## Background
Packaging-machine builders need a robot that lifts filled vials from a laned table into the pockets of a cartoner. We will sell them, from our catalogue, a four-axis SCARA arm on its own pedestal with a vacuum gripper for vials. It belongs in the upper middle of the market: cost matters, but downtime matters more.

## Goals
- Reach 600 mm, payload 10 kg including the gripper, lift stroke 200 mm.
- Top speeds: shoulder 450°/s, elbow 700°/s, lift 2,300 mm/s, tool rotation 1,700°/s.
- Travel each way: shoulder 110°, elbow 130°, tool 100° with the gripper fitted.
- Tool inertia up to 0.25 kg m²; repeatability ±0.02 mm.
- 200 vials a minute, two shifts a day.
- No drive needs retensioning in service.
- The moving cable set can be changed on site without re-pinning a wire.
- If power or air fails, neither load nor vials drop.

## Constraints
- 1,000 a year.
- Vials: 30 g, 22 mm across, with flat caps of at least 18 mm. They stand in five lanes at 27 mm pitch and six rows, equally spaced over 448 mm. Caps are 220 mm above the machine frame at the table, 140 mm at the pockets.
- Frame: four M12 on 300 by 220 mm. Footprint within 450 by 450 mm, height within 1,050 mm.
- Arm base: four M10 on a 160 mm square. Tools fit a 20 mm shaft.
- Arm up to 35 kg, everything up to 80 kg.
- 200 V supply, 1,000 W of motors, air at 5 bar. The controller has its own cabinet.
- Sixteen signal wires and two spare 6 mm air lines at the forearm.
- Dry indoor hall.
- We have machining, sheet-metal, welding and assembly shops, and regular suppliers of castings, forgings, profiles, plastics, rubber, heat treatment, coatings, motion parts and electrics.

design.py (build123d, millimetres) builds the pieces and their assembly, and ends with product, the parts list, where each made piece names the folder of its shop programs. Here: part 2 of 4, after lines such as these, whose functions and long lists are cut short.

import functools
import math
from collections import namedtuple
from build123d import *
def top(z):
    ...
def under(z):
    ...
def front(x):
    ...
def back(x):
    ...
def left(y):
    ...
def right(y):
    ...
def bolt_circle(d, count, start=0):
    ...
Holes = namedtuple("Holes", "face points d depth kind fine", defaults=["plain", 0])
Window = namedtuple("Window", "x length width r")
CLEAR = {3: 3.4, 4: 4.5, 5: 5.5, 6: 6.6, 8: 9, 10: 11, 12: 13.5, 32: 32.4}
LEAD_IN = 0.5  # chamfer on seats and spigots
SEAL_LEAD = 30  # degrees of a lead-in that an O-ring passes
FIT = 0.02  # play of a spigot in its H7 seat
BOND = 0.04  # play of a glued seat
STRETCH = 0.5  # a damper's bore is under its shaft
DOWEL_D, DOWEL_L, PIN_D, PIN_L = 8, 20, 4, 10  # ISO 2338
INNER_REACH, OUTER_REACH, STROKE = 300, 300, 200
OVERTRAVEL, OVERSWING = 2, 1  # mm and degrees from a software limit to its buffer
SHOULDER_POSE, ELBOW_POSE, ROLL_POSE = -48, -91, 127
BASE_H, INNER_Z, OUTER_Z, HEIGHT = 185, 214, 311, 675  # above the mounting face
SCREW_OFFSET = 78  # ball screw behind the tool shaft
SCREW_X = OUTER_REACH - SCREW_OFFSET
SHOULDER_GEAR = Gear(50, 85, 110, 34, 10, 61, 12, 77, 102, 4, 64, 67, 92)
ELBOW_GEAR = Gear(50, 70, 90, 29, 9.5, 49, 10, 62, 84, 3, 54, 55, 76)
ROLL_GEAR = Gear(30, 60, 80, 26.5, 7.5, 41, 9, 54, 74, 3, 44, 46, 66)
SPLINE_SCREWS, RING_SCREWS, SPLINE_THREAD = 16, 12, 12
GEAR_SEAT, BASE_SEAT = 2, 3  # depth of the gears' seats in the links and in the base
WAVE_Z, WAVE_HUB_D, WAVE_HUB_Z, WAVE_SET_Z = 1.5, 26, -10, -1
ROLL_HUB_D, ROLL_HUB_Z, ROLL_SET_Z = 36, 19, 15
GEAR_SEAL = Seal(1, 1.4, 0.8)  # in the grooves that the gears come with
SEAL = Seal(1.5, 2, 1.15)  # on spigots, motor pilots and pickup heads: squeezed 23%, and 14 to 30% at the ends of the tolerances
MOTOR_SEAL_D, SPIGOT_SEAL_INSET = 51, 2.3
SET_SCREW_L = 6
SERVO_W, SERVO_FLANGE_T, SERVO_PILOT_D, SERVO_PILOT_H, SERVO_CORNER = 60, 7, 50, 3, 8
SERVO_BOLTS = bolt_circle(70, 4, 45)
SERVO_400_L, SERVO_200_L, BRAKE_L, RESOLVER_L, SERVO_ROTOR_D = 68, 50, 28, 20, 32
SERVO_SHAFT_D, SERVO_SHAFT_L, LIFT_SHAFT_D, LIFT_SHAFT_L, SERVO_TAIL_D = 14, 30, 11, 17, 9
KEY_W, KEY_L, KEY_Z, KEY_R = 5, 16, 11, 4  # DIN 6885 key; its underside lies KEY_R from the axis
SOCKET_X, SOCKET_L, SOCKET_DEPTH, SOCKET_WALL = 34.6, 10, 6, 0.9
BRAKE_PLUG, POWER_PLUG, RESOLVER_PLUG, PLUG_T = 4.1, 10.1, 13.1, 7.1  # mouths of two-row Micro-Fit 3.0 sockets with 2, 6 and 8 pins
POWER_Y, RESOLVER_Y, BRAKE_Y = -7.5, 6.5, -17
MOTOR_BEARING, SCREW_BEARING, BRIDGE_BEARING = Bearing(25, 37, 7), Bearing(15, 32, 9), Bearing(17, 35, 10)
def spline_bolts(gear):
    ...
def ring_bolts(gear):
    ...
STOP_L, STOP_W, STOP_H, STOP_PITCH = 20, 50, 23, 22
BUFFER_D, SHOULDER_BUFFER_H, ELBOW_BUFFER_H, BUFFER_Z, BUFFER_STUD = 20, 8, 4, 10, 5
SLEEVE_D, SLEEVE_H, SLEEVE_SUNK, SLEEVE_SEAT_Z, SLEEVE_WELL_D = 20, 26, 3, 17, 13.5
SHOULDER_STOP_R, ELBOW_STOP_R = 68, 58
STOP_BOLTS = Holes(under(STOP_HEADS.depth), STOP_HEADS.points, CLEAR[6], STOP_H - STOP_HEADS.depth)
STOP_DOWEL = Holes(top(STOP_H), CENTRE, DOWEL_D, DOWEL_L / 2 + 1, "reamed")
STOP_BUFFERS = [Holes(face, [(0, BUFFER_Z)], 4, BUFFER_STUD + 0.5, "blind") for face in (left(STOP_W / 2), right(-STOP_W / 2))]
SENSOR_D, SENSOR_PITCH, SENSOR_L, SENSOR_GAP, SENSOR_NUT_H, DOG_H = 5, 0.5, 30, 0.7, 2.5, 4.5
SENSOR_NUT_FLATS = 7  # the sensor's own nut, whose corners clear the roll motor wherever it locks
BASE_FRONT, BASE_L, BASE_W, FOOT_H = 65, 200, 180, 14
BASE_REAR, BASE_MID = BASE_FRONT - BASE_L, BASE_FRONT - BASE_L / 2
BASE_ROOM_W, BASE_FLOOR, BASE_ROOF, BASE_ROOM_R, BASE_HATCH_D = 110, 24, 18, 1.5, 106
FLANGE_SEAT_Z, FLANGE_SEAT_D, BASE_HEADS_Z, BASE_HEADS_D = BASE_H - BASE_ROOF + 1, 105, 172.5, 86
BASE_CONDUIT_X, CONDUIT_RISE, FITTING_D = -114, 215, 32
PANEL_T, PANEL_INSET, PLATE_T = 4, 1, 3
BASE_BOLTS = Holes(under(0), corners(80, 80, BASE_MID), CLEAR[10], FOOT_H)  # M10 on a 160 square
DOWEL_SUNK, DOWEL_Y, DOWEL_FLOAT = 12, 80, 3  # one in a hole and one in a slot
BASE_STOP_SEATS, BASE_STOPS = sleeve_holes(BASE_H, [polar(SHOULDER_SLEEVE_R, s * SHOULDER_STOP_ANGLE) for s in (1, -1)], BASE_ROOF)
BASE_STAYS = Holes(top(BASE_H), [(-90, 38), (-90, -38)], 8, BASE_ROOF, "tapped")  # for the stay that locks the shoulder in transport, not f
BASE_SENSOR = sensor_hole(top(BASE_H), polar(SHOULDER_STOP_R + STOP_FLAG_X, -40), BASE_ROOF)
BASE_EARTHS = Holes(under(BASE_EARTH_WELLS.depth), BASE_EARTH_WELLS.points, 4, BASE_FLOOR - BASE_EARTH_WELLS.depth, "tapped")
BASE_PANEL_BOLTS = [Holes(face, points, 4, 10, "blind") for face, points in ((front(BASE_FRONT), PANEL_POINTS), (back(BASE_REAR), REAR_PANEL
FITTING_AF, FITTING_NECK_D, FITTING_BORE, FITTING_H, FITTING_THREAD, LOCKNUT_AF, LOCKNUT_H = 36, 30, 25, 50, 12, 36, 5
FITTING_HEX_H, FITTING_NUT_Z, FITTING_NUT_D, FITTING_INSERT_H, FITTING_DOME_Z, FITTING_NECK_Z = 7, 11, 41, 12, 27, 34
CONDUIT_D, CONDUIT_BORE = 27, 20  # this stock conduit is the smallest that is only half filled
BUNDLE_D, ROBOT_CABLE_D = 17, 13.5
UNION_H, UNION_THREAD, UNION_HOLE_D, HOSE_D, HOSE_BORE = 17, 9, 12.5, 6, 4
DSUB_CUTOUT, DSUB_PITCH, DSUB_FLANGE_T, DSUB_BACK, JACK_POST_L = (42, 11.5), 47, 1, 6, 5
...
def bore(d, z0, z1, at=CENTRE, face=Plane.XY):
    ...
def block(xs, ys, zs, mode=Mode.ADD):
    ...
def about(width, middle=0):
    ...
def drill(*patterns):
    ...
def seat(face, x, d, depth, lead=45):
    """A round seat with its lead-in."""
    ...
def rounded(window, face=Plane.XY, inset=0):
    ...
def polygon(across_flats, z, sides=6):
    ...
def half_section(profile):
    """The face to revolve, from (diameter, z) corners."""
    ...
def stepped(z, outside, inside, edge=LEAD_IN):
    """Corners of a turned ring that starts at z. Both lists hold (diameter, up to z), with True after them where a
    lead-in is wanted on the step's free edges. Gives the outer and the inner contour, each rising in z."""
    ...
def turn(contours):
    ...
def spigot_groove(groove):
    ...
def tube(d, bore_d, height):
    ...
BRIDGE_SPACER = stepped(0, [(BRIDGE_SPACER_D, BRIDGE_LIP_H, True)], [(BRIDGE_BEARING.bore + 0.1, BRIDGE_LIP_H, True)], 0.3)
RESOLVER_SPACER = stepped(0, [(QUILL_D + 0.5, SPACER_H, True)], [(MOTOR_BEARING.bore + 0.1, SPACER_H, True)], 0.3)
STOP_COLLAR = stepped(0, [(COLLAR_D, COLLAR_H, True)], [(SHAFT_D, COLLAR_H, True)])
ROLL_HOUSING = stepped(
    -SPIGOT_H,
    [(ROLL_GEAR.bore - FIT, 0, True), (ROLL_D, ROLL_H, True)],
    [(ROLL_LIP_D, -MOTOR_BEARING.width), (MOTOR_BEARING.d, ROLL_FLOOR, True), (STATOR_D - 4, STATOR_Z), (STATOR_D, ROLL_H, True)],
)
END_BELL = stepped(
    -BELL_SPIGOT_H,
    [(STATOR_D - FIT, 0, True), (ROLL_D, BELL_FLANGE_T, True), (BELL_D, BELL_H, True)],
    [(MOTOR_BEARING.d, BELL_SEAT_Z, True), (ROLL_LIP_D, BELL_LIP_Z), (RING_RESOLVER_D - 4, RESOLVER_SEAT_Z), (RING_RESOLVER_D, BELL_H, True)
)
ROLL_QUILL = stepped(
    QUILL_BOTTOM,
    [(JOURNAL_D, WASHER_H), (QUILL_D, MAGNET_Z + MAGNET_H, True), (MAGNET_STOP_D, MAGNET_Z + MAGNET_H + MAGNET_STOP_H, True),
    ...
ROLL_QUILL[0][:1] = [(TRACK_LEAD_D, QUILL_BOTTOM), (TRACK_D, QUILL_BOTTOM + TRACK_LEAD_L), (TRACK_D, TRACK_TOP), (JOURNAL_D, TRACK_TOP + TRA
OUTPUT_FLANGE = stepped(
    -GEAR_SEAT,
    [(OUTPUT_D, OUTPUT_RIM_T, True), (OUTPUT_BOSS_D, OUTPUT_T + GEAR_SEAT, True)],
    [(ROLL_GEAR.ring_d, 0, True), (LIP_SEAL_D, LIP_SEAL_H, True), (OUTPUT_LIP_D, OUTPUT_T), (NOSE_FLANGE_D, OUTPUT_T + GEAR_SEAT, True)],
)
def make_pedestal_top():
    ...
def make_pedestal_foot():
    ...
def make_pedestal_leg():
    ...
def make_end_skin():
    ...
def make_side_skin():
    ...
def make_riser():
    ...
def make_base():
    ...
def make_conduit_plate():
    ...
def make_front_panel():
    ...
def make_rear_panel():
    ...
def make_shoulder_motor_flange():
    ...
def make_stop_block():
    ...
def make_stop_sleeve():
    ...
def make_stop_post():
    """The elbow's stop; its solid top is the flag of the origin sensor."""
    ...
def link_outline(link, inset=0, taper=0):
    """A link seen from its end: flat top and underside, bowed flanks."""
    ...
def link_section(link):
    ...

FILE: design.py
def make_inner_link():
    with BuildPart() as part:
        extrude(front(INNER.rear) * link_section(INNER), INNER.nose - INNER.rear, dir=(1, 0, 0))
        seat(under(0), 0, SHOULDER_GEAR.ring_d, GEAR_SEAT)
        seat(top(INNER.height), INNER_REACH, ELBOW_GEAR.ring_d, GEAR_SEAT)
        drill(INNER_SHOULDER_BOLTS, INNER_ELBOW_BOLTS, INNER_STOP_SEAT, INNER_STOP, INNER_EYES, *INNER_BLOCK_HOLES, *cap_bolts(INNER))
    return part.part


def make_outer_link():
    with BuildPart() as part:
        extrude(front(OUTER.rear) * link_section(OUTER), OUTER.nose - OUTER.rear, dir=(1, 0, 0))
        for x, gear, hatch_d in OUTER_GEARS:
            seat(under(0), x, gear.spline_d, GEAR_SEAT)
            seat(top(MOTOR_SEAT_Z), x, gear.bore, MOTOR_SEAT_Z, SEAL_LEAD)
            bore(hatch_d, MOTOR_SEAT_Z, OUTER.height, [(x, 0)])
        extrude(rounded(HARNESS_WINDOW, top(OUTER.height)), -OUTER.roof, mode=Mode.SUBTRACT)
        extrude(rounded(LIFT_WINDOW), OUTER.floor, mode=Mode.SUBTRACT)
        extrude(rounded(LIFT_PAD, top(LIFT_PAD_Z)), -OUTER.roof, mode=Mode.SUBTRACT)
        bore(HOUSING_BOSS_D, LIFT_PAD_Z, OUTER.height, [(SCREW_X, 0)])
        drill(*OUTER_GEAR_BOLTS, OUTER_GEAR_WELLS, OUTER_FLANGE_BOLTS, OUTER_TIE_BOLTS, *OUTER_BLOCK_HOLES, OUTER_CUP_BOLTS, OUTER_EARTH, ELBOW_SENSOR, ROLL_SENSOR)
        drill(OUTER_LIFT_BOLTS, PLATE_BOLTS, ELBOW_CAP_BOLTS, OUTER_RAIL_BOLTS, OUTER_EYES, *OUTER_CLIP_BOLTS, *cap_bolts(OUTER))
    return part.part


# ---------------------------------------------------------------- mouldings: each is its skin less its room, open at z = 0
def wells(points, d, z0, z1, mode):
    """Drafted pins that widen upward from d."""
    with Locations([(x, y, (z0 + z1) / 2) for x, y in points]):
        Cone(d / 2, d / 2 + (z1 - z0) * math.tan(math.radians(DRAFT)), z1 - z0, mode=mode)


def bossed(room, points, height, well_d):
    """The room of a tray, less the screw bosses that fill its corners."""
    r = well_d / 2 + 2
    with BuildPart() as part:
        add(room)
        for x, y in points:
            with BuildSketch(under(height)):
                with Locations((x + math.copysign(4, x), y + math.copysign(4, y))):
                    RectangleRounded(2 * r + 8, 2 * r + 8, r)
            extrude(amount=height, taper=DRAFT, mode=Mode.SUBTRACT)
    return part.part


def moulding(outside, room):
    with BuildPart() as part:
        add(outside)
        add(room, mode=Mode.SUBTRACT)
    return part.part


def cap_body(link, inset):
    with BuildPart() as part:
        loft([link_outline(link, inset), top(CAP_H + 1) * link_outline(link, inset, CAP_TAPER)], ruled=True)
        with Locations((0, link.height / 2, CAP_H - link.crown)):
            Sphere(link.crown - inset, rotation=(90, 0, 0), mode=Mode.INTERSECT)
        fillet(part.faces().filter_by(GeomType.SPHERE).edges(), CAP_R - inset)
    return part.part


@functools.cache
def cap_skin(link):
    with BuildPart() as groove:
        block(about(link.width + 2), about(GROOVE_W, GROOVE_Z), (0, CAP_H))
        add(cap_body(link, GROOVE_DEPTH), mode=Mode.SUBTRACT)
    with BuildPart() as part:
        add(cap_body(link, 0))
        add(groove.part, mode=Mode.SUBTRACT)
        wells(cap_points(link), CAP_WELL_D, WALL, CAP_H, Mode.SUBTRACT)
        bore(CLEAR[3], 0, WALL, cap_points(link))
    return part.part


@functools.cache
def cap_room(link):
    with BuildPart() as part:
        add(cap_body(link, WALL))
        for y, z in cap_points(link):  # screw bosses fill the corners
            with BuildSketch(under(CAP_H)):
                with Locations((y + math.copysign(9.5, y), -z - math.copysign(9.5, z - link.height / 2))):
                    RectangleRounded(30, 30, 5.5)
            extrude(amount=CAP_H, taper=DRAFT, mode=Mode.SUBTRACT)
    return part.part


def make_inner_link_cap():
    return moulding(cap_skin(INNER), cap_room(INNER))


def make_outer_link_cap():
    return moulding(cap_skin(OUTER), cap_room(OUTER))


def elbow_cap_body(inset):
    with BuildPart() as part:
        with BuildSketch():
            Circle(ELBOW_CAP_D / 2 - inset)
        extrude(amount=ELBOW_CAP_H - inset, taper=DRAFT)
        fillet(part.edges().sort_by(Axis.Z)[-1], ELBOW_CAP_R - inset)
        extrude(rounded(Window(0, ELBOW_CAP_W, ELBOW_CAP_W, 9), inset=inset), ELBOW_CAP_T - inset, taper=DRAFT)
    return part.part


def elbow_cap_skin():
    with BuildPart() as part:
        add(elbow_cap_body(0))
        wells(ELBOW_CAP_BOLTS.points, ELBOW_CAP_WELL_D, WALL, ELBOW_CAP_T, Mode.SUBTRACT)
        bore(CLEAR[4], 0, WALL, ELBOW_CAP_BOLTS.points)
    return part.part


def elbow_cap_room():
    return bossed(elbow_cap_body(WALL), ELBOW_CAP_BOLTS.points, ELBOW_CAP_T - WALL, ELBOW_CAP_WELL_D)


def make_elbow_cap():
    return moulding(elbow_cap_skin(), elbow_cap_room())


def nose_outline(tip, half, r):
    """Plan of the cover's front: straight flanks and a bowed face. It starts inside the rear band."""
    root = (COVER_REAR + COVER_STEP_X) / 2
    with BuildSketch() as sketch:
        with BuildLine():
            Polyline((tip - NOSE_BOW, half), (root, half), (root, -half), (tip - NOSE_BOW, -half))
            ThreePointArc((tip - NOSE_BOW, -half), (tip, 0), (tip - NOSE_BOW, half))
        make_face()
        fillet(sketch.vertices().group_by(Axis.X)[-1], r)
    return sketch.sketch


def cover_skirt(inset):
    start, *blend = [(x - inset, z - inset) for x, z in SKIRT_SWEEP]
    with BuildPart() as part:
        extrude(nose_outline(NOSE_FRONT + COVER_STEP - inset, COVER_W / 2 - inset, NOSE_R + COVER_STEP - inset), blend[-1][1], dir=(0, 0, 1), taper=COVER_DRAFT)
        with BuildSketch(Plane.XZ):
            with BuildLine():
                Polyline(blend[-1], (COVER_W, blend[-1][1]), (COVER_W, start[1]), start, blend[0])
                ThreePointArc(*blend)
            make_face()
        extrude(amount=COVER_W, both=True, mode=Mode.SUBTRACT)
    return part.part


@functools.cache
def cover_body(inset):
    lean, nose_h = math.tan(math.radians(COVER_DRAFT)), COVER_H - NOSE_DROP - inset
    rows = [(0, NOSE_FRONT, 0), (COVER_H / 2, NOSE_MIDDLE, 0), (nose_h, NOSE_TOP, NOSE_SLOPE)]
    with BuildPart() as nose:
        loft([Pos(0, 0, z) * Rot(0, slope, 0) * nose_outline(tip - inset, COVER_W / 2 - COVER_STEP - inset - lean * z, NOSE_R - inset) for z, tip, slope in rows])
        fillet(nose.faces().sort_by(Axis.Z)[-1].edges().sort_by(Axis.X)[1:], COVER_EDGE_R - inset)
    with BuildSketch() as band:
        with Locations(((COVER_REAR + COVER_STEP_X) / 2, 0)):
            Rectangle(COVER_STEP_X - COVER_REAR - 2 * inset, COVER_W - 2 * inset)
        fillet(band.vertices().group_by(Axis.X)[0], COVER_R - inset / 2)
        chamfer(band.vertices().group_by(Axis.X)[-1], COVER_R - inset / 2)
    with BuildPart() as part:
        extrude(band.sketch, COVER_H - inset, dir=(0, 0, 1), taper=COVER_DRAFT)
        fillet(part.faces().sort_by(Axis.Z)[-1].edges(), COVER_EDGE_R - 1.5 - inset)
        with BuildSketch():
            with Locations((COVER_REAR - BACK_STEP + inset, 0)):
                Rectangle(BACK_RIM, BACK_W - 2 * inset, align=(Align.MIN, Align.CENTER))
        extrude(amount=COVER_H - BACK_RIM - inset, taper=COVER_DRAFT)
        add(cover_skirt(inset))
        add(nose.part)
    return part.part


def make_tall_cover():
    with BuildPart() as part:
        add(moulding(cover_body(0), cover_body(COVER_WALL)))
        drill(*COVER_BOLTS)
    return part.part


def cup_body(inset):
    with BuildPart() as part:
        with BuildSketch() as plan:
            with Locations((CUP.x, 0)):
                Rectangle(CUP.length - 2 * inset, CUP.width - 2 * inset)
            fillet(plan.vertices().group_by(Axis.X)[0], CUP_REAR_R - inset)
            fillet(plan.vertices().group_by(Axis.X)[-1], CUP.r - inset)
        extrude(amount=CUP_H - inset, taper=DRAFT)
        fillet(part.faces().sort_by(Axis.Z)[-1].edges(), CUP_EDGE_R - inset)
        extrude(rounded(CUP_TRAY, inset=inset), CUP_TRAY_H - inset, taper=DRAFT)
    return part.part


def cup_skin():
    with BuildPart() as part:
        add(cup_body(0))
        wells(CUP_POINTS, CAP_WELL_D, WALL, CUP_TRAY_H, Mode.SUBTRACT)
        bore(CLEAR[3], 0, WALL, CUP_POINTS)
    return part.part


def cup_room():
    return bossed(cup_body(WALL), CUP_POINTS, CUP_TRAY_H - WALL, CAP_WELL_D)


def make_lift_motor_cover():
    return moulding(cup_skin(), cup_room())


def make_cover_rail():
    with BuildPart() as part:
        block(about(RAIL_L), about(RAIL_W), (0, RAIL_W))
        drill(RAIL_BOLTS, RAIL_COVER_BOLTS)
    return part.part


def make_harness_plate():
    with BuildPart() as part:
        extrude(rounded(PLATE), PLATE_T)
        bore(CLEAR[4], 0, PLATE_T, PLATE_BOLTS.points)
        bore(CLEAR[FITTING_D], 0, PLATE_T, [(ARM_CONDUIT_X, 0)])
        block(about(DSUB_CUTOUT[1], ARM_DSUB_X), about(DSUB_CUTOUT[0]), (0, PLATE_T), Mode.SUBTRACT)
        drill(ARM_UNIONS, ARM_DSUB_BOLTS)
    return part.part


# ---------------------------------------------------------------- lift drive
def make_screw_housing():
    with BuildPart() as part:
        extrude(rounded(Window(0, SERVO_W, SERVO_W, SERVO_CORNER)), HOUSING_H)
        rod(HOUSING_BOSS_D - FIT, HOUSING_H, HOUSING_TOP)
        chamfer(part.edges().sort_by(Axis.Z)[-1], LEAD_IN)
        seat(under(0), 0, SERVO_PILOT_D, SERVO_PILOT_H + 1)
        bore(HOUSING_ROOM_D, 0, HOUSING_ROOM_H)
        bore(HOUSING_LIP_D, 0, HOUSING_TOP)
        seat(top(HOUSING_TOP), 0, SCREW_BEARING.d, HOUSING_TOP - HOUSING_SEAT_Z)
        drill(HOUSING_MOTOR_BOLTS, HOUSING_LINK_BOLTS, HOUSING_RETAINER_BOLTS, HOUSING_KEY_HOLES)
    return part.part


def make_screw_retainer():
    with BuildPart() as part:
        rod(HOUSING_BOSS_D - 0.5, 0, RETAINER_T)
        bore(SCREW_RETAINER_BORE, 0, RETAINER_T)
        bore(CLEAR[3], 0, RETAINER_T, HOUSING_RETAINER_BOLTS.points)
    return part.part


def bridge_outline():
    with BuildSketch() as sketch:
        with Locations((BRIDGE_REAR, 0)):
            Rectangle(BRIDGE_FRONT - BRIDGE_REAR, BRIDGE_W, align=(Align.MIN, Align.CENTER))
        chamfer(sketch.vertices().group_by(Axis.X)[-1], BRIDGE_CORNER)
    return sketch.sketch


def make_bridge():
    with BuildPart() as part:
        extrude(bridge_outline(), BRIDGE_H)
        seat(under(0), 0, BRIDGE_BEARING.d, BRIDGE_SEAT_H)
        seat(top(BRIDGE_H), 0, BRIDGE_BEARING.d, BRIDGE_SEAT_H)
        bore(BRIDGE_LIP_D, 0, BRIDGE_H)
        seat(top(BRIDGE_H), -SCREW_OFFSET, BALL_NUT_SEAT_D, BRIDGE_H)  # the nut finds its place before it is tightened
        drill(BRIDGE_NUT_BOLTS, BRIDGE_RETAINER_BOLTS)
    return part.part


def make_bridge_spacer():
    with BuildPart() as part:
        turn(BRIDGE_SPACER)
    return part.part


def make_bridge_retainer():
    with BuildPart() as part:
        extrude(rounded(Window(0, BRIDGE_RETAINER_W, BRIDGE_RETAINER_W, 5)), RETAINER_T)
        bore(BRIDGE_LIP_D, 0, RETAINER_T)
        bore(CLEAR[3], 0, RETAINER_T, BRIDGE_RETAINER_BOLTS.points)
    return part.part


def make_screw_damper():
    return tube(DAMPER_D, BALL_SCREW_D - STRETCH, DAMPER_H)


def make_shaft_damper():
    return tube(BUMPER_D, SHAFT_D - STRETCH, BUMPER_H)


def make_stop_collar():
    with BuildPart() as part:
        turn(STOP_COLLAR)
        drill(COLLAR_HEAD, COLLAR_BOLT, COLLAR_THREAD)
        block(about(SLIT_W), (-COLLAR_D, 0), (0, COLLAR_H), Mode.SUBTRACT)
    return part.part


# ---------------------------------------------------------------- roll drive
def make_roll_motor_housing():
    with BuildPart() as part:
        turn(ROLL_HOUSING)
        spigot_groove(ROLL_GROOVE)
        block(about(ROLL_FLATS), about(ROLL_FLATS), (-SPIGOT_H, ROLL_H), Mode.INTERSECT)
        block(about(NOTCH_W), (0, ROLL_D), (NOTCH_Z, ROLL_H), Mode.SUBTRACT)
        drill(ROLL_TIE_BOLTS, ROLL_BELL_BOLTS)
    return part.part


def make_roll_end_bell():
    with BuildPart() as part:
        turn(END_BELL)
        block(about(ROLL_FLATS), about(ROLL_FLATS), (-BELL_SPIGOT_H, BELL_H), Mode.INTERSECT)
        block(about(BELL_NOTCH_W), (-ROLL_D, 0), (RESOLVER_SEAT_Z, BELL_H), Mode.SUBTRACT)
        drill(*BELL_BOLTS, BELL_LID_BOLTS)
    return part.part


def make_roll_motor_lid():
    with BuildPart() as part:
        rod(BELL_D + 1, 0, LID_T)
        bore(LID_BORE, 0, LID_T)
        bore(CLEAR[3], 0, LID_T, BELL_LID_BOLTS.points)
    return part.part


def make_roll_rotor_shaft():
    with BuildPart() as part:
        turn(ROLL_QUILL)
        block(about(QUILL_D), (QUILL_FLAT, QUILL_D), about(QUILL_FLAT_W, QUILL_FLAT_Z), Mode.SUBTRACT)
        for floor, z0, z1 in QUILL_KEYWAYS:
            with BuildSketch(left(floor)):
                with Locations((0, (z0 + z1) / 2)):
                    SlotCenterToCenter(z1 - z0, INDEX_W, rotation=90)
            extrude(amount=INDEX_W, mode=Mode.SUBTRACT)
    return part.part


def make_resolver_spacer():
    with BuildPart() as part:
        turn(RESOLVER_SPACER)
    return part.part

def make_output_flange():
    with BuildPart() as part:
        turn(OUTPUT_FLANGE)
        drill(OUTPUT_GEAR_BOLTS, OUTPUT_NOSE_BOLTS)
    return part.part


# ---------------------------------------------------------------- gripper
def hub_outline():
    with BuildSketch() as sketch:
        with Locations((0, HUB_Y)):
            Rectangle(HUB_L, HUB_W)
        chamfer(sketch.vertices(), HUB_CORNER)
    return sketch.sketch


def make_gripper_hub():
    with BuildPart() as part:
        extrude(hub_outline(), HUB_H)
        seat(top(HUB_H), 0, SHAFT_D, HUB_H)
        drill(HUB_HEADS, HUB_BOLTS, HUB_THREADS, HUB_BAR_BOLTS, HUB_SET, HUB_PINS)
        block(about(SLIT_W), (-HUB_W, 0), (0, HUB_H), Mode.SUBTRACT)
        block(about(HUB_L), (-HUB_W, 0), about(SLIT_W, HUB_RELIEF_Z), Mode.SUBTRACT)
    return part.part


def gallery_section(width, height, gallery_z):
    with BuildSketch() as sketch:
        RectangleRounded(width, height, BAR_R, align=(Align.CENTER, Align.MIN))
        with Locations((0, gallery_z)):
            Circle(GALLERY_D / 2, mode=Mode.SUBTRACT)
    return sketch.sketch


def make_gripper_bar():
    with BuildPart() as part:
        extrude(front(0) * gallery_section(BAR_W, BAR_T, BAR_T / 2), BAR_L / 2, both=True)
        drill(BAR_HUB_BOLTS, *BAR_PINS, BAR_HEAD_WELLS, BAR_HEAD_BOLTS, BAR_SEALS, BAR_FEEDS, *BAR_PLUGS)
    return part.part


def make_pickup_head():
    with BuildPart() as part:
        extrude(right(0) * gallery_section(HEAD_T, HEAD_H, HEAD_GALLERY_Z), HEAD_W / 2, both=True)
        drill(HEAD_BAR_BOLTS, HEAD_PINS, HEAD_PORT, HEAD_CUPS, *HEAD_DUCTS, *HEAD_PLUGS, HEAD_COMB_BOLTS)
    return part.part


def make_vial_comb():
    """End plate whose teeth reach down between the lanes of vials; its ears flank the bar."""
    mouth = (LANE_PITCH - COMB_TIP_W) / 2
    with BuildPart() as part:
        with BuildSketch():
            with Locations((0, -COMB_DROP)):
                RectangleRounded(HEAD_W, COMB_DROP + HEAD_H + COMB_EAR_H, 1, align=(Align.CENTER, Align.MIN))
            with Locations((0, HEAD_H)):
                Rectangle(BAR_W, COMB_EAR_H, align=(Align.CENTER, Align.MIN), mode=Mode.SUBTRACT)
            with Locations([(y, 0) for y in LANE_YS]):
                Polygon((-mouth, -COMB_DROP), (mouth, -COMB_DROP), (COMB_ROOT_W / 2, -COMB_DROP / 2), (COMB_ROOT_W / 2, COMB_ROOT_Z),
                        (-COMB_ROOT_W / 2, COMB_ROOT_Z), (-COMB_ROOT_W / 2, -COMB_DROP / 2), align=None, mode=Mode.SUBTRACT)
        extrude(amount=COMB_T)
        bore(CLEAR[3], 0, COMB_T, HEAD_COMB_BOLTS.points)
    return part.part


# ---------------------------------------------------------------- bought: strain wave gears (z = 0 on the circular spline's face)
def seal_groove(seal_d, z0):
    with Locations((0, 0, z0)):
        add(seal_room(seal_d), mode=Mode.SUBTRACT)


def seal_room(seal_d):
    inner, outer = about(GEAR_SEAL.width, (seal_d + GEAR_SEAL.cord) / 2)
    return Solid.make_cylinder(outer, GEAR_SEAL.depth) - Solid.make_cylinder(inner, GEAR_SEAL.depth)


def raceway(gear, play):
    """The crossed rollers as one vee ring"""
    z, d = (gear.ring_z + gear.length - 3) / 2, gear.spline_d + play
    return [(d, z - 3), (d + 6, z), (d, z + 3)]


def circular_spline(gear):
    d, teeth, end = gear.spline_d - FIT, gear.wave_d + 2.4, gear.length - 3
    with BuildPart() as part:
        revolve(half_section([(teeth, 0), (d - 1, 0), (d, 0.5), *raceway(gear, -FIT), (d, end), (teeth + 2, end), (teeth + 2, gear.wave_h + 3), (teeth, gear.wave_h + 3)]), Axis.Z)
        seal_groove(gear.spline_seal, 0)
        bore(gear.screw, 0, SPLINE_THREAD, spline_bolts(gear))
    return part.part


def flexspline(gear):
    """The hat with the bearing's outer ring on its brim."""
    d, cup, race, end = gear.ring_d - FIT, gear.wave_d + 0.2, gear.spline_d + 0.1, gear.length
    with BuildPart() as part:
        revolve(half_section([(cup, WAVE_Z), (cup + 2, WAVE_Z), (cup + 2, end - 2), (race, end - 2), *raceway(gear, 0.1)[::-1], (race, gear.ring_z),
                              (d, gear.ring_z), (d, end - 0.5), (d - 1, end), (race, end), (race, end - 1), (cup, end - 1)]), Axis.Z)
        seal_groove(gear.ring_seal, end - GEAR_SEAL.depth)
        bore(CLEAR[gear.screw], 0, end, ring_bolts(gear))
    return part.part


def roll_flexspline():
    with BuildPart() as part:
        add(flexspline(ROLL_GEAR))
        bore(PIN_D, 0, ROLL_GEAR.ring_z - DOG_H + PIN_L, [(ROLL_GEAR.ring_pcd / 2, 0)])
    return part.part


def wave_generator(gear):
    with BuildPart() as part:
        rod(gear.wave_d, WAVE_Z, WAVE_Z + gear.wave_h)
        rod(WAVE_HUB_D, WAVE_HUB_Z, WAVE_Z)
        bore(SERVO_SHAFT_D, WAVE_HUB_Z, gear.length)
        block((0, KEY_R + KEY_W + 0.3), about(KEY_W), (WAVE_HUB_Z, gear.length), Mode.SUBTRACT)
        bore(4, 0, WAVE_HUB_D / 2, [(0, WAVE_SET_Z)], left(0))
    return part.part


def hollow_wave_generator(gear):
    with BuildPart() as part:
        rod(gear.wave_d, WAVE_Z, WAVE_Z + gear.wave_h)
        rod(ROLL_HUB_D, WAVE_Z, ROLL_HUB_Z)
        rod(QUILL_D + 0.5, WAVE_NECK_Z, WAVE_Z)
        bore(JOURNAL_D + FIT, WAVE_NECK_Z, gear.length)
        bore(4, 0, ROLL_HUB_D / 2, [(0, ROLL_SET_Z)], left(0))
    return part.part


# ---------------------------------------------------------------- bought: motors (z = 0 on the flange, shaft along +Z)
def socket(mouth, width, length=SOCKET_L):
    """A Micro-Fit socket whose mouth lies on that plane, with its rows along the plane's x."""
    with Locations(mouth.location):
        Box(width + 2 * SOCKET_WALL, PLUG_T + 2 * SOCKET_WALL, length, align=(Align.CENTER, Align.CENTER, Align.MAX))
        Box(width, PLUG_T, SOCKET_DEPTH, align=(Align.CENTER, Align.CENTER, Align.MAX), mode=Mode.SUBTRACT)


def servo_mouth(length, y, way):
    """Mouth of the socket at the rear end of a motor section; way 1 opens it toward the shaft."""
    return Plane((SOCKET_X, y, -length + 1 + SOCKET_L * (way > 0)), x_dir=(0, 1, 0), z_dir=(0, 0, way))


def servo_section(length, y, width, way, duct=0):
    extrude(polygon(SERVO_W, 0, 8), -length)
    block((SERVO_W / 2 - 6, SOCKET_X), about(width, y), (1 - length, 1 + SOCKET_L - length))
    socket(servo_mouth(length - duct, y, way), width, SOCKET_L + duct)


def servo_case(length, shaft_d, way):
    with BuildPart() as part:
        servo_section(length, POWER_Y, POWER_PLUG, way)
        extrude(rounded(Window(0, SERVO_W, SERVO_W, SERVO_CORNER)), -SERVO_FLANGE_T)
        rod(SERVO_PILOT_D - FIT, 0, SERVO_PILOT_H)
        bore(CLEAR[4], -SERVO_FLANGE_T, 0, SERVO_BOLTS)
        bore(shaft_d + 0.06, -length / 2, SERVO_PILOT_H)
        bore(SERVO_ROTOR_D + 1, 8 - length, -10)
        bore(SERVO_TAIL_D + 0.06, -length, 0)
    return part.part


def servo_rotor(length, shaft_d, shaft_l, brake_l=0):
    with BuildPart() as part:
        rod(shaft_d, -length / 2, shaft_l)
        chamfer(part.edges().sort_by(Axis.Z)[-1], LEAD_IN)
        rod(SERVO_ROTOR_D, 8.2 - length, -10.2)
        rod(SERVO_TAIL_D, -length - brake_l - RESOLVER_L + 6, -length / 2)
        if not brake_l:
            block((KEY_R, shaft_d), about(KEY_W), (KEY_Z, KEY_Z + KEY_L), Mode.SUBTRACT)
    return part.part


def servo_resolver(way, duct=0):
    """A duct may carry its socket forward, beside the motor's."""
    with BuildPart() as part:
        servo_section(RESOLVER_L, RESOLVER_Y, RESOLVER_PLUG, way, duct)
        bore(SERVO_TAIL_D + 1, 4 - RESOLVER_L, 0)
    return part.part


def servo_brake():
    with BuildPart() as part:
        servo_section(BRAKE_L, BRAKE_Y, BRAKE_PLUG, 1)
        bore(SERVO_TAIL_D + 0.4, -BRAKE_L, 0)
    return part.part


STATOR_MOUTH = Plane((-SOCKET_L / 2, ROLL_SOCKET_Y, ROLL_SOCKET_Z - STATOR_Z), x_dir=(0, 0, 1), z_dir=(-1, 0, 0))
RING_RESOLVER_MOUTH = Plane((0, -RESOLVER_SOCKET_Y, 0), x_dir=(1, 0, 0), z_dir=(0, 0, -1))


def frameless_stator():
    with BuildPart() as part:
        rod(STATOR_D - BOND, 0, STATOR_H)
        block(about(SOCKET_L), (0, ROLL_SOCKET_Y), about(PLUG_T, STATOR_MOUTH.origin.Z))
        socket(STATOR_MOUTH, POWER_PLUG)
        bore(STATOR_BORE, 0, STATOR_H)
    return part.part


def ring_resolver():
    with BuildPart() as part:
        rod(RING_RESOLVER_D - BOND, 0, RING_RESOLVER_H)
        block(about(SOCKET_L), (-RESOLVER_SOCKET_Y, 0), (1, SOCKET_L - 1))
        socket(RING_RESOLVER_MOUTH, RESOLVER_PLUG)
        bore(RING_RESOLVER_BORE, 0, RING_RESOLVER_H)
    return part.part


def keyed_ring(d, seat_d, height, keyway_r, key_l):
    """A bonded rotor ring; the key in its bore marks its poles."""
    with BuildPart() as part:
        rod(d, 0, height)
        bore(seat_d + BOND, 0, height)
        block(about(INDEX_W - INDEX_PLAY), (keyway_r + 2 * INDEX_PLAY, seat_d / 2 + 1), (0, key_l))
    return part.part


def frameless_rotor():
    return keyed_ring(MAGNET_D, QUILL_D, MAGNET_H, MAGNET_KEYWAY_R, MAGNET_KEY_L)


def resolver_ring():
    return keyed_ring(RING_RESOLVER_BORE - 1, MOTOR_BEARING.bore, RESOLVER_RING_H, RESOLVER_KEYWAY_R, RESOLVER_RING_H)


# ---------------------------------------------------------------- bought: screw, spline, bearings
def ball_screw():
    """z = 0 on the lift motor's flange. The ball track is left plain"""
    with BuildPart() as part:
        rod(BALL_SCREW_END_D, BALL_SCREW_END_Z, HOUSING_SEAT_Z)
        rod(SCREW_BEARING.bore, COUPLING_Z + COUPLING_L, THRUST_Z)
        rod(BALL_SCREW_D, THRUST_Z, BALL_SCREW_TOP)
        rod(DAMPER_D, DAMPER_Z - 3, DAMPER_Z)
        chamfer([part.edges().sort_by(Axis.Z)[k] for k in (0, -1)], LEAD_IN)
    return part.part


def ball_nut():
    with BuildPart() as part:
        rod(BALL_NUT_D, 0, BRIDGE_H + BALL_NUT_FLANGE_T + BALL_NUT_WIPER)
        extrude(rounded(Window(0, *BALL_NUT_FLANGE, 4), top(BRIDGE_H)), BALL_NUT_FLANGE_T)
        bore(BALL_SCREW_D + 0.06, 0, 2 * BRIDGE_H)
        bore(CLEAR[4], BRIDGE_H, 2 * BRIDGE_H, BALL_NUT_POINTS)
    return part.part


def coupling():
    """Two clamp hubs with their screws and a disc pack between them, as one solid"""
    half = COUPLING_L / 2
    with BuildPart() as part:
        turn(stepped(0, [(COUPLING_D, half - 1, True), (COUPLING_D - 5, half + 1), (COUPLING_D, COUPLING_L, True)], [(LIFT_SHAFT_D, half), (BALL_SCREW_END_D, COUPLING_L)]))
        for zs in ((0, half - 3), (half + 3, COUPLING_L)):
            block(about(1), (0, COUPLING_D), zs, Mode.SUBTRACT)
        rod(3, -6, 6, COUPLING_SCREWS, back(0))
    return part.part


def spline_shaft():
    """z = 0 on the shoulder under the bridge bearings. Three ball tracks carry the torque."""
    with BuildPart() as part:
        turn(stepped(-SHAFT_L, [(SHAFT_D, 0), (BRIDGE_BEARING.bore, SHAFT_NECK_L, True)], [(SHAFT_BORE, -10), (SHAFT_NECK_BORE, SHAFT_NECK_L)]))
        chamfer(part.edges().group_by(Axis.Z)[0].sort_by(SortBy.LENGTH)[-1], LEAD_IN)
        bore(3, HUB_H + COLLAR_H - SHAFT_L, 0, bolt_circle(SHAFT_D + 1, 3, 60))
        block(about(SHAFT_D), (SHAFT_FLAT, SHAFT_D), about(SHAFT_FLAT_L, SHAFT_FLAT_Z - SHAFT_L), Mode.SUBTRACT)
    return part.part


def spline_nut():
    with BuildPart() as part:
        turn(stepped(0, [(NOSE_FLANGE_D - FIT, NOSE_FLANGE_T, True), (SPLINE_NUT_D, SPLINE_NUT_L, True)], [(SHAFT_D + 0.06, SPLINE_NUT_L)]))
        rod(2.9, 0, SPLINE_NUT_L, bolt_circle(SHAFT_D + 1, 3, 60))  # rows of balls
        drill(NOSE_BOLTS)
    return part.part


def ring_split(bearing):
    return bearing.bore + 0.32 * (bearing.d - bearing.bore)


def ball_row(bearing, play=0, mode=Mode.ADD):
    """The balls as one ring"""
    with Locations((0, 0, bearing.width / 2)):
        Torus(ring_split(bearing) / 2, (bearing.d - bearing.bore) / 8 + play, mode=mode)


def inner_ring(bearing):
    with BuildPart() as part:
        turn(stepped(0, [(ring_split(bearing), bearing.width)], [(bearing.bore, bearing.width, True)], 0.3))
        ball_row(bearing)
    return part.part


def outer_ring(bearing):
    with BuildPart() as part:
        turn(stepped(0, [(bearing.d, bearing.width, True)], [(ring_split(bearing) + 0.4, bearing.width)], 0.3))
        ball_row(bearing, 0.05, Mode.SUBTRACT)
    return part.part


def locknut(bearing, d, height):
    """Its nose at z = 0 bears on the inner ring only."""
    with BuildPart() as part:
        turn(stepped(0, [(math.floor(ring_split(bearing)), 1), (d, height, True)], [(bearing.bore, height)]))
        with PolarLocations(d / 2, 4):
            Box(3, 3, 2 * height, mode=Mode.SUBTRACT)
    return part.part


def wave_washer():
    """Its crests are drawn into the ring that they press on."""
    wave = [(k * MOTOR_BEARING.d / 4, k % 2 * (WASHER_H + WASHER_PRESS - WASHER_T)) for k in range(-2, 3)]
    with BuildPart() as part:
        add(tube(MOTOR_BEARING.d - 0.5, ROLL_LIP_D, 2 * WASHER_H))
        with BuildSketch(Plane.XZ):
            Polygon(*wave, *[(x, z + WASHER_T) for x, z in wave[::-1]], align=None)
        extrude(amount=MOTOR_BEARING.d, both=True, mode=Mode.INTERSECT)
    return part.part


def lip_seal():
    """Drawn as fitted; its rubber rim and lip are sold with their interference"""
    with BuildPart() as part:
        d, h, shaft = LIP_SEAL_D, LIP_SEAL_H, TRACK_D
        revolve(half_section([(d, 0), (d, h - 0.5), (d - 1, h), (shaft + 1, h), (shaft, 1), (shaft + 1.5, 0.5), (shaft + 3, h - 1), (d - 2, h - 1), (d - 2, 0)]), Axis.Z)
    return part.part


def o_ring(d, seal=GEAR_SEAL):
    with BuildPart() as part:
        Torus((d + seal.cord) / 2, seal.cord / 2)
    return part.part


def key(width, length):
    with BuildPart() as part:
        block((0, width), about(width), (0, length))
    return part.part


# ---------------------------------------------------------------- bought: fasteners and fittings
@functools.cache
def cap_screw(d, length):
    head, key_af = {3: (5.5, 2.5), 4: (7, 3), 5: (8.5, 4), 6: (10, 5), 8: (13, 6), 10: (16, 8)}[d]  # ISO 4762
    with BuildPart() as part:
        revolve(half_section([(0, -length), (d - 0.8, -length), (d, 0.4 - length), (d, 0), (head, 0), (head, 0.9 * d), (head - 0.2 * d, d), (0, d)]), Axis.Z)
        extrude(polygon(key_af, d), -0.55 * d, mode=Mode.SUBTRACT)
    return part.part


@functools.cache
def button_screw(d, length):
    head, height, key_af = 1.9 * d, 0.55 * d, {3: 2, 4: 2.5, 5: 3}[d]  # ISO 7380
    with BuildPart() as part:
        revolve(half_section([(0, -length), (d - 0.8, -length), (d, 0.4 - length), (d, 0), (head, 0), (head, 0.15 * height),
                              (0.9 * head, 0.4 * height), (0.7 * head, 0.75 * height), (0.42 * head, height), (0, height)]), Axis.Z)
        extrude(polygon(key_af, height), -0.6 * height, mode=Mode.SUBTRACT)
    return part.part


@functools.cache
def set_screw(d, length=SET_SCREW_L):
    with BuildPart() as part:  # ISO 4026
        rod(d, -length, 0)
        chamfer(part.edges().sort_by(Axis.Z)[0], LEAD_IN)
        extrude(polygon(d / 2, 0), -2, mode=Mode.SUBTRACT)
    return part.part


def nut(d, across_flats, height):
    with BuildPart() as part:
        extrude(polygon(across_flats, 0), height)
        bore(d, 0, height)
    return part.part


@functools.cache
def dowel(d, length):
    with BuildPart() as part:  # ISO 2338
        rod(d, 0, length)
        chamfer(part.edges().filter_by(GeomType.CIRCLE), LEAD_IN)
    return part.part


def buffer(height):
    with BuildPart() as part:
        rod(BUFFER_D, 0, height)
        fillet(part.edges().sort_by(Axis.Z)[-1], 1)
        rod(4, -BUFFER_STUD, 0)
    return part.part


def origin_sensor():
    """z = 0 on its sensing face."""
    with BuildPart() as part:
        rod(SENSOR_D, -SENSOR_L, 0)
        chamfer(part.edges().filter_by(GeomType.CIRCLE), 0.3)
    return part.part


def fitting(grip_d, neck_bore):
    """Cable gland: threaded stub, hexagon body, and a domed nut that closes the clamping insert on the bundle. Its neck takes the conduit, or guards the cable."""
    with BuildPart() as part:
        revolve(half_section([(0, -FITTING_THREAD), (FITTING_D, -FITTING_THREAD), (FITTING_D, FITTING_NUT_Z), (FITTING_NUT_D, FITTING_NUT_Z + 2), (FITTING_NUT_D, FITTING_DOME_Z),
                              (FITTING_NECK_D, FITTING_NECK_Z), (FITTING_NECK_D - 1, FITTING_H), (0, FITTING_H)]), Axis.Z)
        extrude(polygon(FITTING_AF, 0), FITTING_H, both=True, mode=Mode.INTERSECT)
        extrude(polygon(FITTING_AF, 0), FITTING_HEX_H)
        bore(FITTING_BORE, -FITTING_THREAD, 0)
        bore(grip_d, 0, FITTING_INSERT_H)
        bore(neck_bore, FITTING_INSERT_H, FITTING_H)
    return part.part


def air_union():
    with BuildPart() as part:
        rod(12, -UNION_THREAD, UNION_H - 4)
        extrude(polygon(15, 0), 5)
        rod(9, 0, UNION_H)
        rod(13, UNION_H - 2, UNION_H)
        bore(HOSE_BORE, -UNION_THREAD, UNION_H)
    return part.part


def dsub_socket(clinch_nuts=False):
    with BuildPart() as part:
        extrude(rounded(Window(0, 53, 12.5, 1)), DSUB_FLANGE_T)
        extrude(rounded(Window(0, 41.3, 10.7, 2)), -DSUB_BACK)
        with BuildSketch(top(DSUB_FLANGE_T)) as shell:
            Trapezoid(39, 8, 80)
            fillet(shell.vertices(), 2)
        extrude(amount=6)
        bore(1, 3, 7, [(2.77 * (k - 6), -1.4) for k in range(13)] + [(2.77 * (k - 5.5), 1.4) for k in range(12)])
        ears = [(x, 0) for x in about(DSUB_PITCH)]
        if clinch_nuts:
            rod(DSUB_NUT_D, -DSUB_NUT_H, 0, ears)
        bore(3 if clinch_nuts else DSUB_HOLE_D, -DSUB_NUT_H, DSUB_FLANGE_T, ears)
    return part.part


def jack_post():
    with BuildPart() as part:
        extrude(polygon(4.75, 0), JACK_POST_L)
        rod(3, -JACK_POST_L, 0)
        bore(2.3, 1, JACK_POST_L)
    return part.part


def tie_mount():
    with BuildPart() as part:
        block(about(TIE_MOUNT_W), about(TIE_MOUNT_W), (0, 1))
        block(about(9), about(5), (0, TIE_MOUNT_H))
        block(about(5), about(5), (1, TIE_MOUNT_H - 1), Mode.SUBTRACT)
    return part.part


def hose_clip():
    """P-clip: its screw stands at the origin, and the hose runs along X."""
    eye = [(-CLIP_REACH, HOSE_D / 2 + CLIP_T)]
    with BuildPart() as part:
        block(about(CLIP_W), (-CLIP_REACH, 0), (0, 2 * CLIP_T))
        rod(CLIP_W, 0, 2 * CLIP_T)
        rod(HOSE_D + 2 * CLIP_T - 0.1, *about(CLIP_W), eye, front(0))
        bore(HOSE_D, *about(CLIP_W), eye, front(0))
        bore(CLEAR[4], 0, 2 * CLIP_T)
    return part.part


def sucker_stem():
    with BuildPart() as part:
        rod(5, -STEM_THREAD, STEM_L)
        extrude(polygon(8, 0), 4)
        rod(7, 4, STEM_L - 3)
        bore(STEM_BORE, -STEM_THREAD, STEM_L)
    return part.part


def suction_cup():
    with BuildPart() as part:
        revolve(half_section([(STEM_BORE, 0), (9, 0), (SUCKER_D - 1, 2.5), (9, 5), (SUCKER_D, SUCKER_H), (SUCKER_D - 2, SUCKER_H), (6, 5), (10, 2.5), (STEM_BORE, 1.5)]), Axis.Z)
    return part.part


def hose_nipple():
    """Swivel nipple; its union nut locks the hose on a barb and carries a guard against kinking."""
    with BuildPart() as part:
        rod(HEAD_PORT.d, -STEM_THREAD, 0)
        extrude(polygon(NIPPLE_D - 1, 0), 6)
        rod(NIPPLE_D, 6, NIPPLE_H / 2)
        rod(10, 6, NIPPLE_H)
        bore(HOSE_BORE, -STEM_THREAD, NIPPLE_H)
    return part.part


def port_screw():
    with BuildPart() as part:
        rod(HEAD_PORT.d, -STEM_THREAD, 0)
        rod(10, 0, 4)
        chamfer(part.edges().sort_by(Axis.Z)[-1], LEAD_IN)
        extrude(polygon(3, 4), -3, mode=Mode.SUBTRACT)
    return part.part


def ejector():
    """Air runs along X through the nozzle and out of the silencer; the vacuum port stands over the origin. Valves and filter are left out"""
    line, gauge = [(0, PORT_Z)], [(GAUGE_Y, PORT_Z)]
    with BuildPart() as part:
        extrude(rounded(EJECTOR), EJECTOR_H)
        rod(PORT_D, 0, EJECTOR_H + PORT_L)
        rod(PORT_D, EJECTOR_INLET_X, 0, line + gauge, front(0))
        rod(SILENCER_D, 0, EJECTOR_OUTLET_X, line, front(0))
        bore(HOSE_BORE, EJECTOR_INLET_X, -PORT_L, line, front(0))
        bore(NOZZLE_D, -PORT_L, 0, line, front(0))
        bore(HOSE_D, -HOSE_BORE, EJECTOR_OUTLET_X, line, front(0))
        bore(HOSE_BORE, PORT_Z, EJECTOR_H + PORT_L)
        bore(GAUGE_BORE, EJECTOR_INLET_X, 0, gauge, front(0))
        bore(GAUGE_BORE + 1, GAUGE_Y - GAUGE_BORE, 0, line, left(0))
        bore(CLEAR[4], 0, EJECTOR_H, EJECTOR_POINTS)
    return part.part


def vacuum_switch():
    """Its display faces forward; port, lead and foot are at the rear."""
    rear, face = about(SWITCH.length)
    with BuildPart() as part:
        extrude(rounded(SWITCH), SWITCH_H)
        block((SWITCH_POINTS[0][0] - 5, 0), about(SWITCH.width), (0, SWITCH_FOOT_T))
        rod(2 * GAUGE_D, rear - PORT_L, 0, [(0, PORT_Z)], front(0))
        bore(GAUGE_BORE, rear - PORT_L, rear, [(0, PORT_Z)], front(0))
        block((face - 0.5, face), about(SWITCH.width - 4), (SWITCH_H / 2, SWITCH_H - 2), Mode.SUBTRACT)
        bore(CLEAR[3], 0, SWITCH_FOOT_T, SWITCH_POINTS)
    return part.part


# ---------------------------------------------------------------- places
def on(frame, holes, grip=0):
    """Places over a pattern of holes, grip off their face."""
    patterns = [holes] if isinstance(holes, Holes) else holes
    return [frame * h.face.location * Pos(x, y, grip) for h in patterns for x, y in h.points]


def behind(frame, holes, grip=0):
    """The same from the far side of through holes."""
    return [place * FLIP for place in on(frame, holes, -holes.depth - grip)]


def rise(z):
    return Pos(0, 0, z)


FLIP = Rot(180, 0, 0)
FLOOR = Rot(0, 0, -90)
AT_FOOT = FLOOR * Pos(PEDESTAL_X, 0, 0)
AT_TOP = AT_FOOT * rise(PEDESTAL_H - PEDESTAL_T)
AT_EJECTOR = AT_TOP * Pos(*EJECTOR_AT, PEDESTAL_T) * Rot(0, 0, 90)
AT_SWITCH = AT_TOP * Pos(*SWITCH_AT, PEDESTAL_T)
AT_INLET, AT_SWITCH_BACK = AT_EJECTOR * back(EJECTOR_INLET_X).location * Pos(0, PORT_Z), AT_SWITCH * back(-SWITCH.length / 2).location
AT_RISER = FLOOR * rise(PEDESTAL_H)
AT_BASE = AT_RISER * rise(RISER_H)
AT_REAR_PANEL = AT_BASE * back(BASE_REAR).location
AT_GLAND = AT_REAR_PANEL * Pos(*GLAND_AT, PANEL_T)
AT_REAR_DSUB = AT_REAR_PANEL * Pos(*REAR_DSUB_AT, PANEL_T - DSUB_WEB - DSUB_FLANGE_T)
AT_BASE_FITTING = AT_BASE * Pos(BASE_CONDUIT_X, 0, BASE_H)
AT_SHOULDER_GEAR = AT_BASE * rise(BASE_H - BASE_SEAT)
AT_SHOULDER_MOTOR = AT_BASE * rise(FLANGE_SEAT_Z - FLANGE_T) * Rot(0, 0, 180)
AT_SHOULDER_WAVE = AT_SHOULDER_GEAR * Rot(0, 0, 180)
AT_SHOULDER_RESOLVER = AT_SHOULDER_MOTOR * rise(-SERVO_400_L)
AT_INNER = AT_BASE * rise(INNER_Z) * Rot(0, 0, SHOULDER_POSE)
AT_SHOULDER_RING = AT_SHOULDER_GEAR * Rot(0, 0, SHOULDER_POSE)
AT_OUTER = AT_INNER * Pos(INNER_REACH, 0, OUTER_Z - INNER_Z) * Rot(0, 0, ELBOW_POSE)
AT_BLOCKS = [AT_INNER * Pos(SHOULDER_STOP_R, 0, -STOP_H), AT_OUTER * Pos(ELBOW_STOP_R, 0, -STOP_H)]
AT_ELBOW_GEAR = AT_OUTER * rise(GEAR_SEAT) * FLIP
AT_ELBOW_RING = AT_ELBOW_GEAR * Rot(0, 0, ELBOW_POSE)
AT_ELBOW_MOTOR = AT_OUTER * rise(MOTOR_SEAT_Z + FLANGE_T) * FLIP
AT_ELBOW_RESOLVER = AT_ELBOW_MOTOR * rise(-SERVO_200_L)
AT_TIE_MOUNTS = [AT_OUTER * Pos(FLOOR_TIE_X, 0, OUTER.floor), AT_OUTER * left(OUTER.side - OUTER.width / 2).location * Pos(-WALL_TIE_X, WALL_TIE_Z),
                 *[AT_BASE * Pos(BASE_TIE_X, 0, BASE_TIE_Z) * wall.location for wall in (left(-BASE_ROOM_W / 2), right(BASE_ROOM_W / 2))], AT_SWITCH * Pos(-130, 0)]
AT_CLIPS = [place * Rot(0, 0, slant) for place, slant in zip(on(AT_OUTER, OUTER_CLIP_BOLTS), (20, -110, -10))]
AT_DECK = AT_OUTER * rise(OUTER.height)
AT_ARM_FITTING = AT_DECK * Pos(ARM_CONDUIT_X, 0, PLATE_T)
AT_ARM_DSUB = AT_DECK * Pos(ARM_DSUB_X, 0, PLATE_T) * Rot(0, 0, 90)
AT_COVER = AT_DECK * Pos(OUTER_REACH, 0, 0)
AT_LIFT = AT_OUTER * Pos(SCREW_X, 0, LIFT_PAD_Z - HOUSING_H)
AT_LIFT_MOTOR = AT_LIFT * Rot(0, 0, 180)
AT_LIFT_BRAKE = AT_LIFT_MOTOR * rise(-SERVO_200_L)
AT_LIFT_RESOLVER = AT_LIFT_BRAKE * rise(-BRAKE_L)
AT_SCREW_BEARINGS = [AT_LIFT * rise(HOUSING_SEAT_Z + k * SCREW_BEARING.width) for k in (0, 1)]
AT_BRIDGE = AT_LIFT * Pos(SCREW_OFFSET, 0, DAMPER_Z + DAMPER_H + OVERTRAVEL + STROKE)
AT_BRIDGE_BEARINGS = [AT_BRIDGE * rise(z) for z in (BRIDGE_SUNK, BRIDGE_H - BRIDGE_SEAT_H)]
AT_ROLL_MOTOR = AT_OUTER * Pos(OUTER_REACH, 0, MOTOR_SEAT_Z)
AT_ROLL_STATOR = AT_ROLL_MOTOR * rise(STATOR_Z)
AT_MOTOR_BEARINGS = [AT_ROLL_MOTOR * rise(z) for z in (WASHER_H - MOTOR_BEARING.width, QUILL_SHOULDER)]
AT_BELL = AT_ROLL_MOTOR * rise(ROLL_H)
AT_ROLL_RESOLVER = AT_BELL * rise(RESOLVER_SEAT_Z)
AT_ROLL_GEAR = AT_OUTER * Pos(OUTER_REACH, 0, GEAR_SEAT) * FLIP
AT_ROLL_WAVE = AT_ROLL_GEAR * Rot(0, 0, 180)
AT_ROLL_RING = AT_ROLL_GEAR * Rot(0, 0, -ROLL_POSE)
AT_OUTPUT = AT_ROLL_RING * rise(ROLL_GEAR.length)
AT_NOSE = AT_OUTPUT * rise(OUTPUT_T)
AT_SHAFT = AT_BRIDGE_BEARINGS[0] * Rot(0, 0, ROLL_POSE)
AT_COLLAR = AT_NOSE * rise(SPLINE_NUT_L + OVERTRAVEL + BUMPER_H + COLLAR_H) * FLIP
AT_HUB = AT_COLLAR * rise(-HUB_H)
AT_BAR = AT_HUB * rise(-BAR_T)
AT_HEADS = [AT_BAR * Pos(x, 0, -HEAD_H) * Rot(0, 0, 0 if x > 0 else 180) for x in HEAD_XS]
AT_END_HEADS = [AT_HEADS[0], AT_HEADS[-1]]
AT_STEMS = [place for head in AT_HEADS for place in on(head, HEAD_CUPS)]

AT_PORTS = [place for head in AT_HEADS for place in on(head, HEAD_PORT)]
AT_NIPPLE = AT_PORTS.pop(HEADS // 2)
AT_STOP_BOLTS, AT_STOP_POST = on(AT_BASE, BASE_STOPS), on(AT_INNER, INNER_STOP)[0]
AT_UNIONS = on(AT_REAR_PANEL, REAR_UNIONS) + on(AT_DECK, ARM_UNIONS)
AT_EARTHS = behind(AT_OUTER, OUTER_EARTH) + behind(AT_BASE, BASE_EARTHS) + behind(AT_REAR_PANEL, EARTH_STUD)
SENSOR_TARGETS = [INNER_Z - BASE_H - STOP_H, OUTER_Z - INNER_Z - INNER.height - SLEEVE_H + SLEEVE_SUNK, ROLL_GEAR.ring_z - GEAR_SEAT - DOG_H]  # off the sensors' walls
AT_SENSORS = [place * rise(target - SENSOR_GAP) for place, target in zip(on(AT_BASE, BASE_SENSOR) + on(AT_OUTER, [ELBOW_SENSOR, ROLL_SENSOR]), SENSOR_TARGETS)]
AT_SENSOR_NUTS = on(AT_BASE, BASE_SENSOR) + behind(AT_OUTER, ELBOW_SENSOR) + behind(AT_OUTER, ROLL_SENSOR, MOTOR_SEAT_Z - OUTER.floor)
WAVE_SET = left(SERVO_SHAFT_D / 2 + SET_SCREW_L).location * Pos(0, WAVE_SET_Z)


if __name__ == "__main__":
    def copies(piece, places):
        return [place * piece for place in places]

    def ring_grip(gear):
        return gear.length - gear.ring_z

    def spigot_seal(groove):
        return rise(groove.z) * o_ring(groove.d - 2 * SEAL.cord, SEAL)

    seal_z = GEAR_SEAL.depth / 2
    assembly = Compound(children=[
        AT_FOOT * make_pedestal_foot(),  # Pedestal foot-1
        *copies(make_pedestal_leg(), [AT_FOOT * Pos(x, y, PEDESTAL_T) for x, y in LEG_POINTS]),  # Pedestal leg
        AT_TOP * make_pedestal_top(),  # Pedestal top-1
        *copies(make_end_skin(), [AT_FOOT * holes.face.location for holes in END_SKIN_BOLTS]),  # End skin
        *copies(make_side_skin(), [AT_FOOT * holes.face.location for holes in SIDE_SKIN_BOLTS]),  # Side skin
        *copies(button_screw(5, 8), [p for holes in END_SKIN_BOLTS + SIDE_SKIN_BOLTS for plate in (AT_FOOT, AT_TOP) for p in on(plate, holes, SKIN_T)]),  # Skin screw
        *copies(cap_screw(8, 12), on(AT_TOP, PEDESTAL_BOND)),  # Bonding screw
        AT_RISER * make_riser(),  # Riser-1
        *copies(cap_screw(10, 30), on(AT_RISER, RISER_BOLTS, PEDESTAL_T)),  # Riser bolt
        *copies(dowel(DOWEL_D, DOWEL_L), on(AT_RISER, RISER_DOWELS, -DOWEL_SUNK)),  # Base dowel
        AT_EJECTOR * ejector(),  # Vacuum ejector-1
        *copies(cap_screw(4, 35), on(AT_TOP, PEDESTAL_EJECTOR_BOLTS, EJECTOR_H)),  # Ejector screw
        AT_SWITCH * vacuum_switch(),  # Vacuum switch-1
        *copies(cap_screw(3, 8), on(AT_TOP, PEDESTAL_SWITCH_BOLTS, SWITCH_FOOT_T)),  # Switch screw

        AT_BASE * make_base(),  # Base-1
        *copies(cap_screw(10, 30), behind(AT_BASE, BASE_BOLTS)),  # Base bolt
        AT_BASE * front(BASE_FRONT).location * make_front_panel(),  # Front panel-1
        AT_REAR_PANEL * make_rear_panel(),  # Rear panel-1
        *copies(button_screw(4, 10), on(AT_BASE, BASE_PANEL_BOLTS[0], PANEL_T) + on(AT_BASE, BASE_PANEL_BOLTS[1], PANEL_T)),  # Panel screw
        AT_GLAND * fitting(ROBOT_CABLE_D, ROBOT_CABLE_D),  # Cable gland-1
        AT_BASE * rise(BASE_H - PLATE_T) * make_conduit_plate(),  # Conduit plate-1
        *copies(fitting(BUNDLE_D, CONDUIT_D), [AT_BASE_FITTING, AT_ARM_FITTING]),  # Conduit fitting
        *copies(nut(FITTING_D, LOCKNUT_AF, LOCKNUT_H), [place * rise(-wall - LOCKNUT_H) for place, wall in ((AT_GLAND, PANEL_T), (AT_ARM_FITTING, PLATE_T), (AT_BASE_FITTING, PLATE_T))]),  # Fitting locknut
        *copies(air_union(), AT_UNIONS),  # Air union
        *copies(nut(12, 15, 4), behind(AT_REAR_PANEL, REAR_UNIONS) + behind(AT_DECK, ARM_UNIONS)),  # Union locknut
        AT_REAR_DSUB * dsub_socket(clinch_nuts=True),  # Rear user socket-1
        AT_ARM_DSUB * dsub_socket(),  # User socket-1
        *copies(jack_post(), behind(AT_REAR_PANEL, REAR_DSUB_BOLTS) + on(AT_DECK, ARM_DSUB_BOLTS, DSUB_FLANGE_T)),  # Jack post
        *copies(tube(8, 4.3, EARTH_WASHER_T), AT_EARTHS),  # Earth washer
        *copies(button_screw(4, 10), [place * rise(EARTH_WASHER_T + EARTH_LUG_T) for place in AT_EARTHS[:3]]),  # Earth screw
        AT_EARTHS[3] * rise(EARTH_WASHER_T + EARTH_LUG_T) * button_screw(4, 10),  # Earth stud-1
        *copies(nut(4, 7, 3.2), on(AT_REAR_PANEL, EARTH_STUD)),  # Earth nut
        *copies(cap_screw(8, 12), on(AT_BASE, BASE_STAYS)),  # Stay bolt
        *copies(set_screw(8, 8), on(AT_INNER, INNER_EYES) + on(AT_OUTER, OUTER_EYES)),  # Eye plug screw, thread lock
        *copies(make_stop_sleeve(), AT_STOP_BOLTS),  # Stop sleeve
        *copies(cap_screw(8, 30), [place * rise(SLEEVE_SEAT_Z) for place in AT_STOP_BOLTS]),  # Stop bolt
        AT_STOP_POST * make_stop_post(),  # Stop post, thread lock-1
        *copies(make_stop_block(), AT_BLOCKS),  # Stop block
        *copies(cap_screw(6, 30), [p for place in AT_BLOCKS for p in on(place, STOP_BOLTS)]),  # Stop block screw
        *copies(dowel(DOWEL_D, DOWEL_L), [p for place in AT_BLOCKS for p in on(place, STOP_DOWEL, -DOWEL_L / 2)]),  # Stop dowel
        *copies(buffer(SHOULDER_BUFFER_H), on(AT_BLOCKS[0], STOP_BUFFERS)),  # Shoulder stop buffer
        *copies(buffer(ELBOW_BUFFER_H), on(AT_BLOCKS[1], STOP_BUFFERS)),  # Elbow stop buffer
        *copies(origin_sensor(), AT_SENSORS),  # Origin sensor
        *copies(nut(SENSOR_D, SENSOR_NUT_FLATS, SENSOR_NUT_H), AT_SENSOR_NUTS),  # Sensor nut

        AT_SHOULDER_MOTOR * make_shoulder_motor_flange(),  # Shoulder motor flange-1
        AT_SHOULDER_MOTOR * spigot_seal(SHOULDER_GROOVE),  # Shoulder spigot O-ring-1
        *copies(o_ring(MOTOR_SEAL_D, SEAL), [motor * rise(SEAL.depth / 2) for motor in (AT_SHOULDER_MOTOR, AT_ELBOW_MOTOR)]),  # Pilot O-ring
        *copies(cap_screw(4, 16), on(AT_SHOULDER_MOTOR, SHOULDER_FLANGE_BOLTS)),  # Shoulder flange screw
        AT_SHOULDER_MOTOR * servo_case(SERVO_400_L, SERVO_SHAFT_D, -1),  # Shoulder motor-1
        AT_SHOULDER_MOTOR * servo_rotor(SERVO_400_L, SERVO_SHAFT_D, SERVO_SHAFT_L),  # Shoulder rotor-1
        AT_SHOULDER_RESOLVER * servo_resolver(-1),  # Shoulder resolver-1
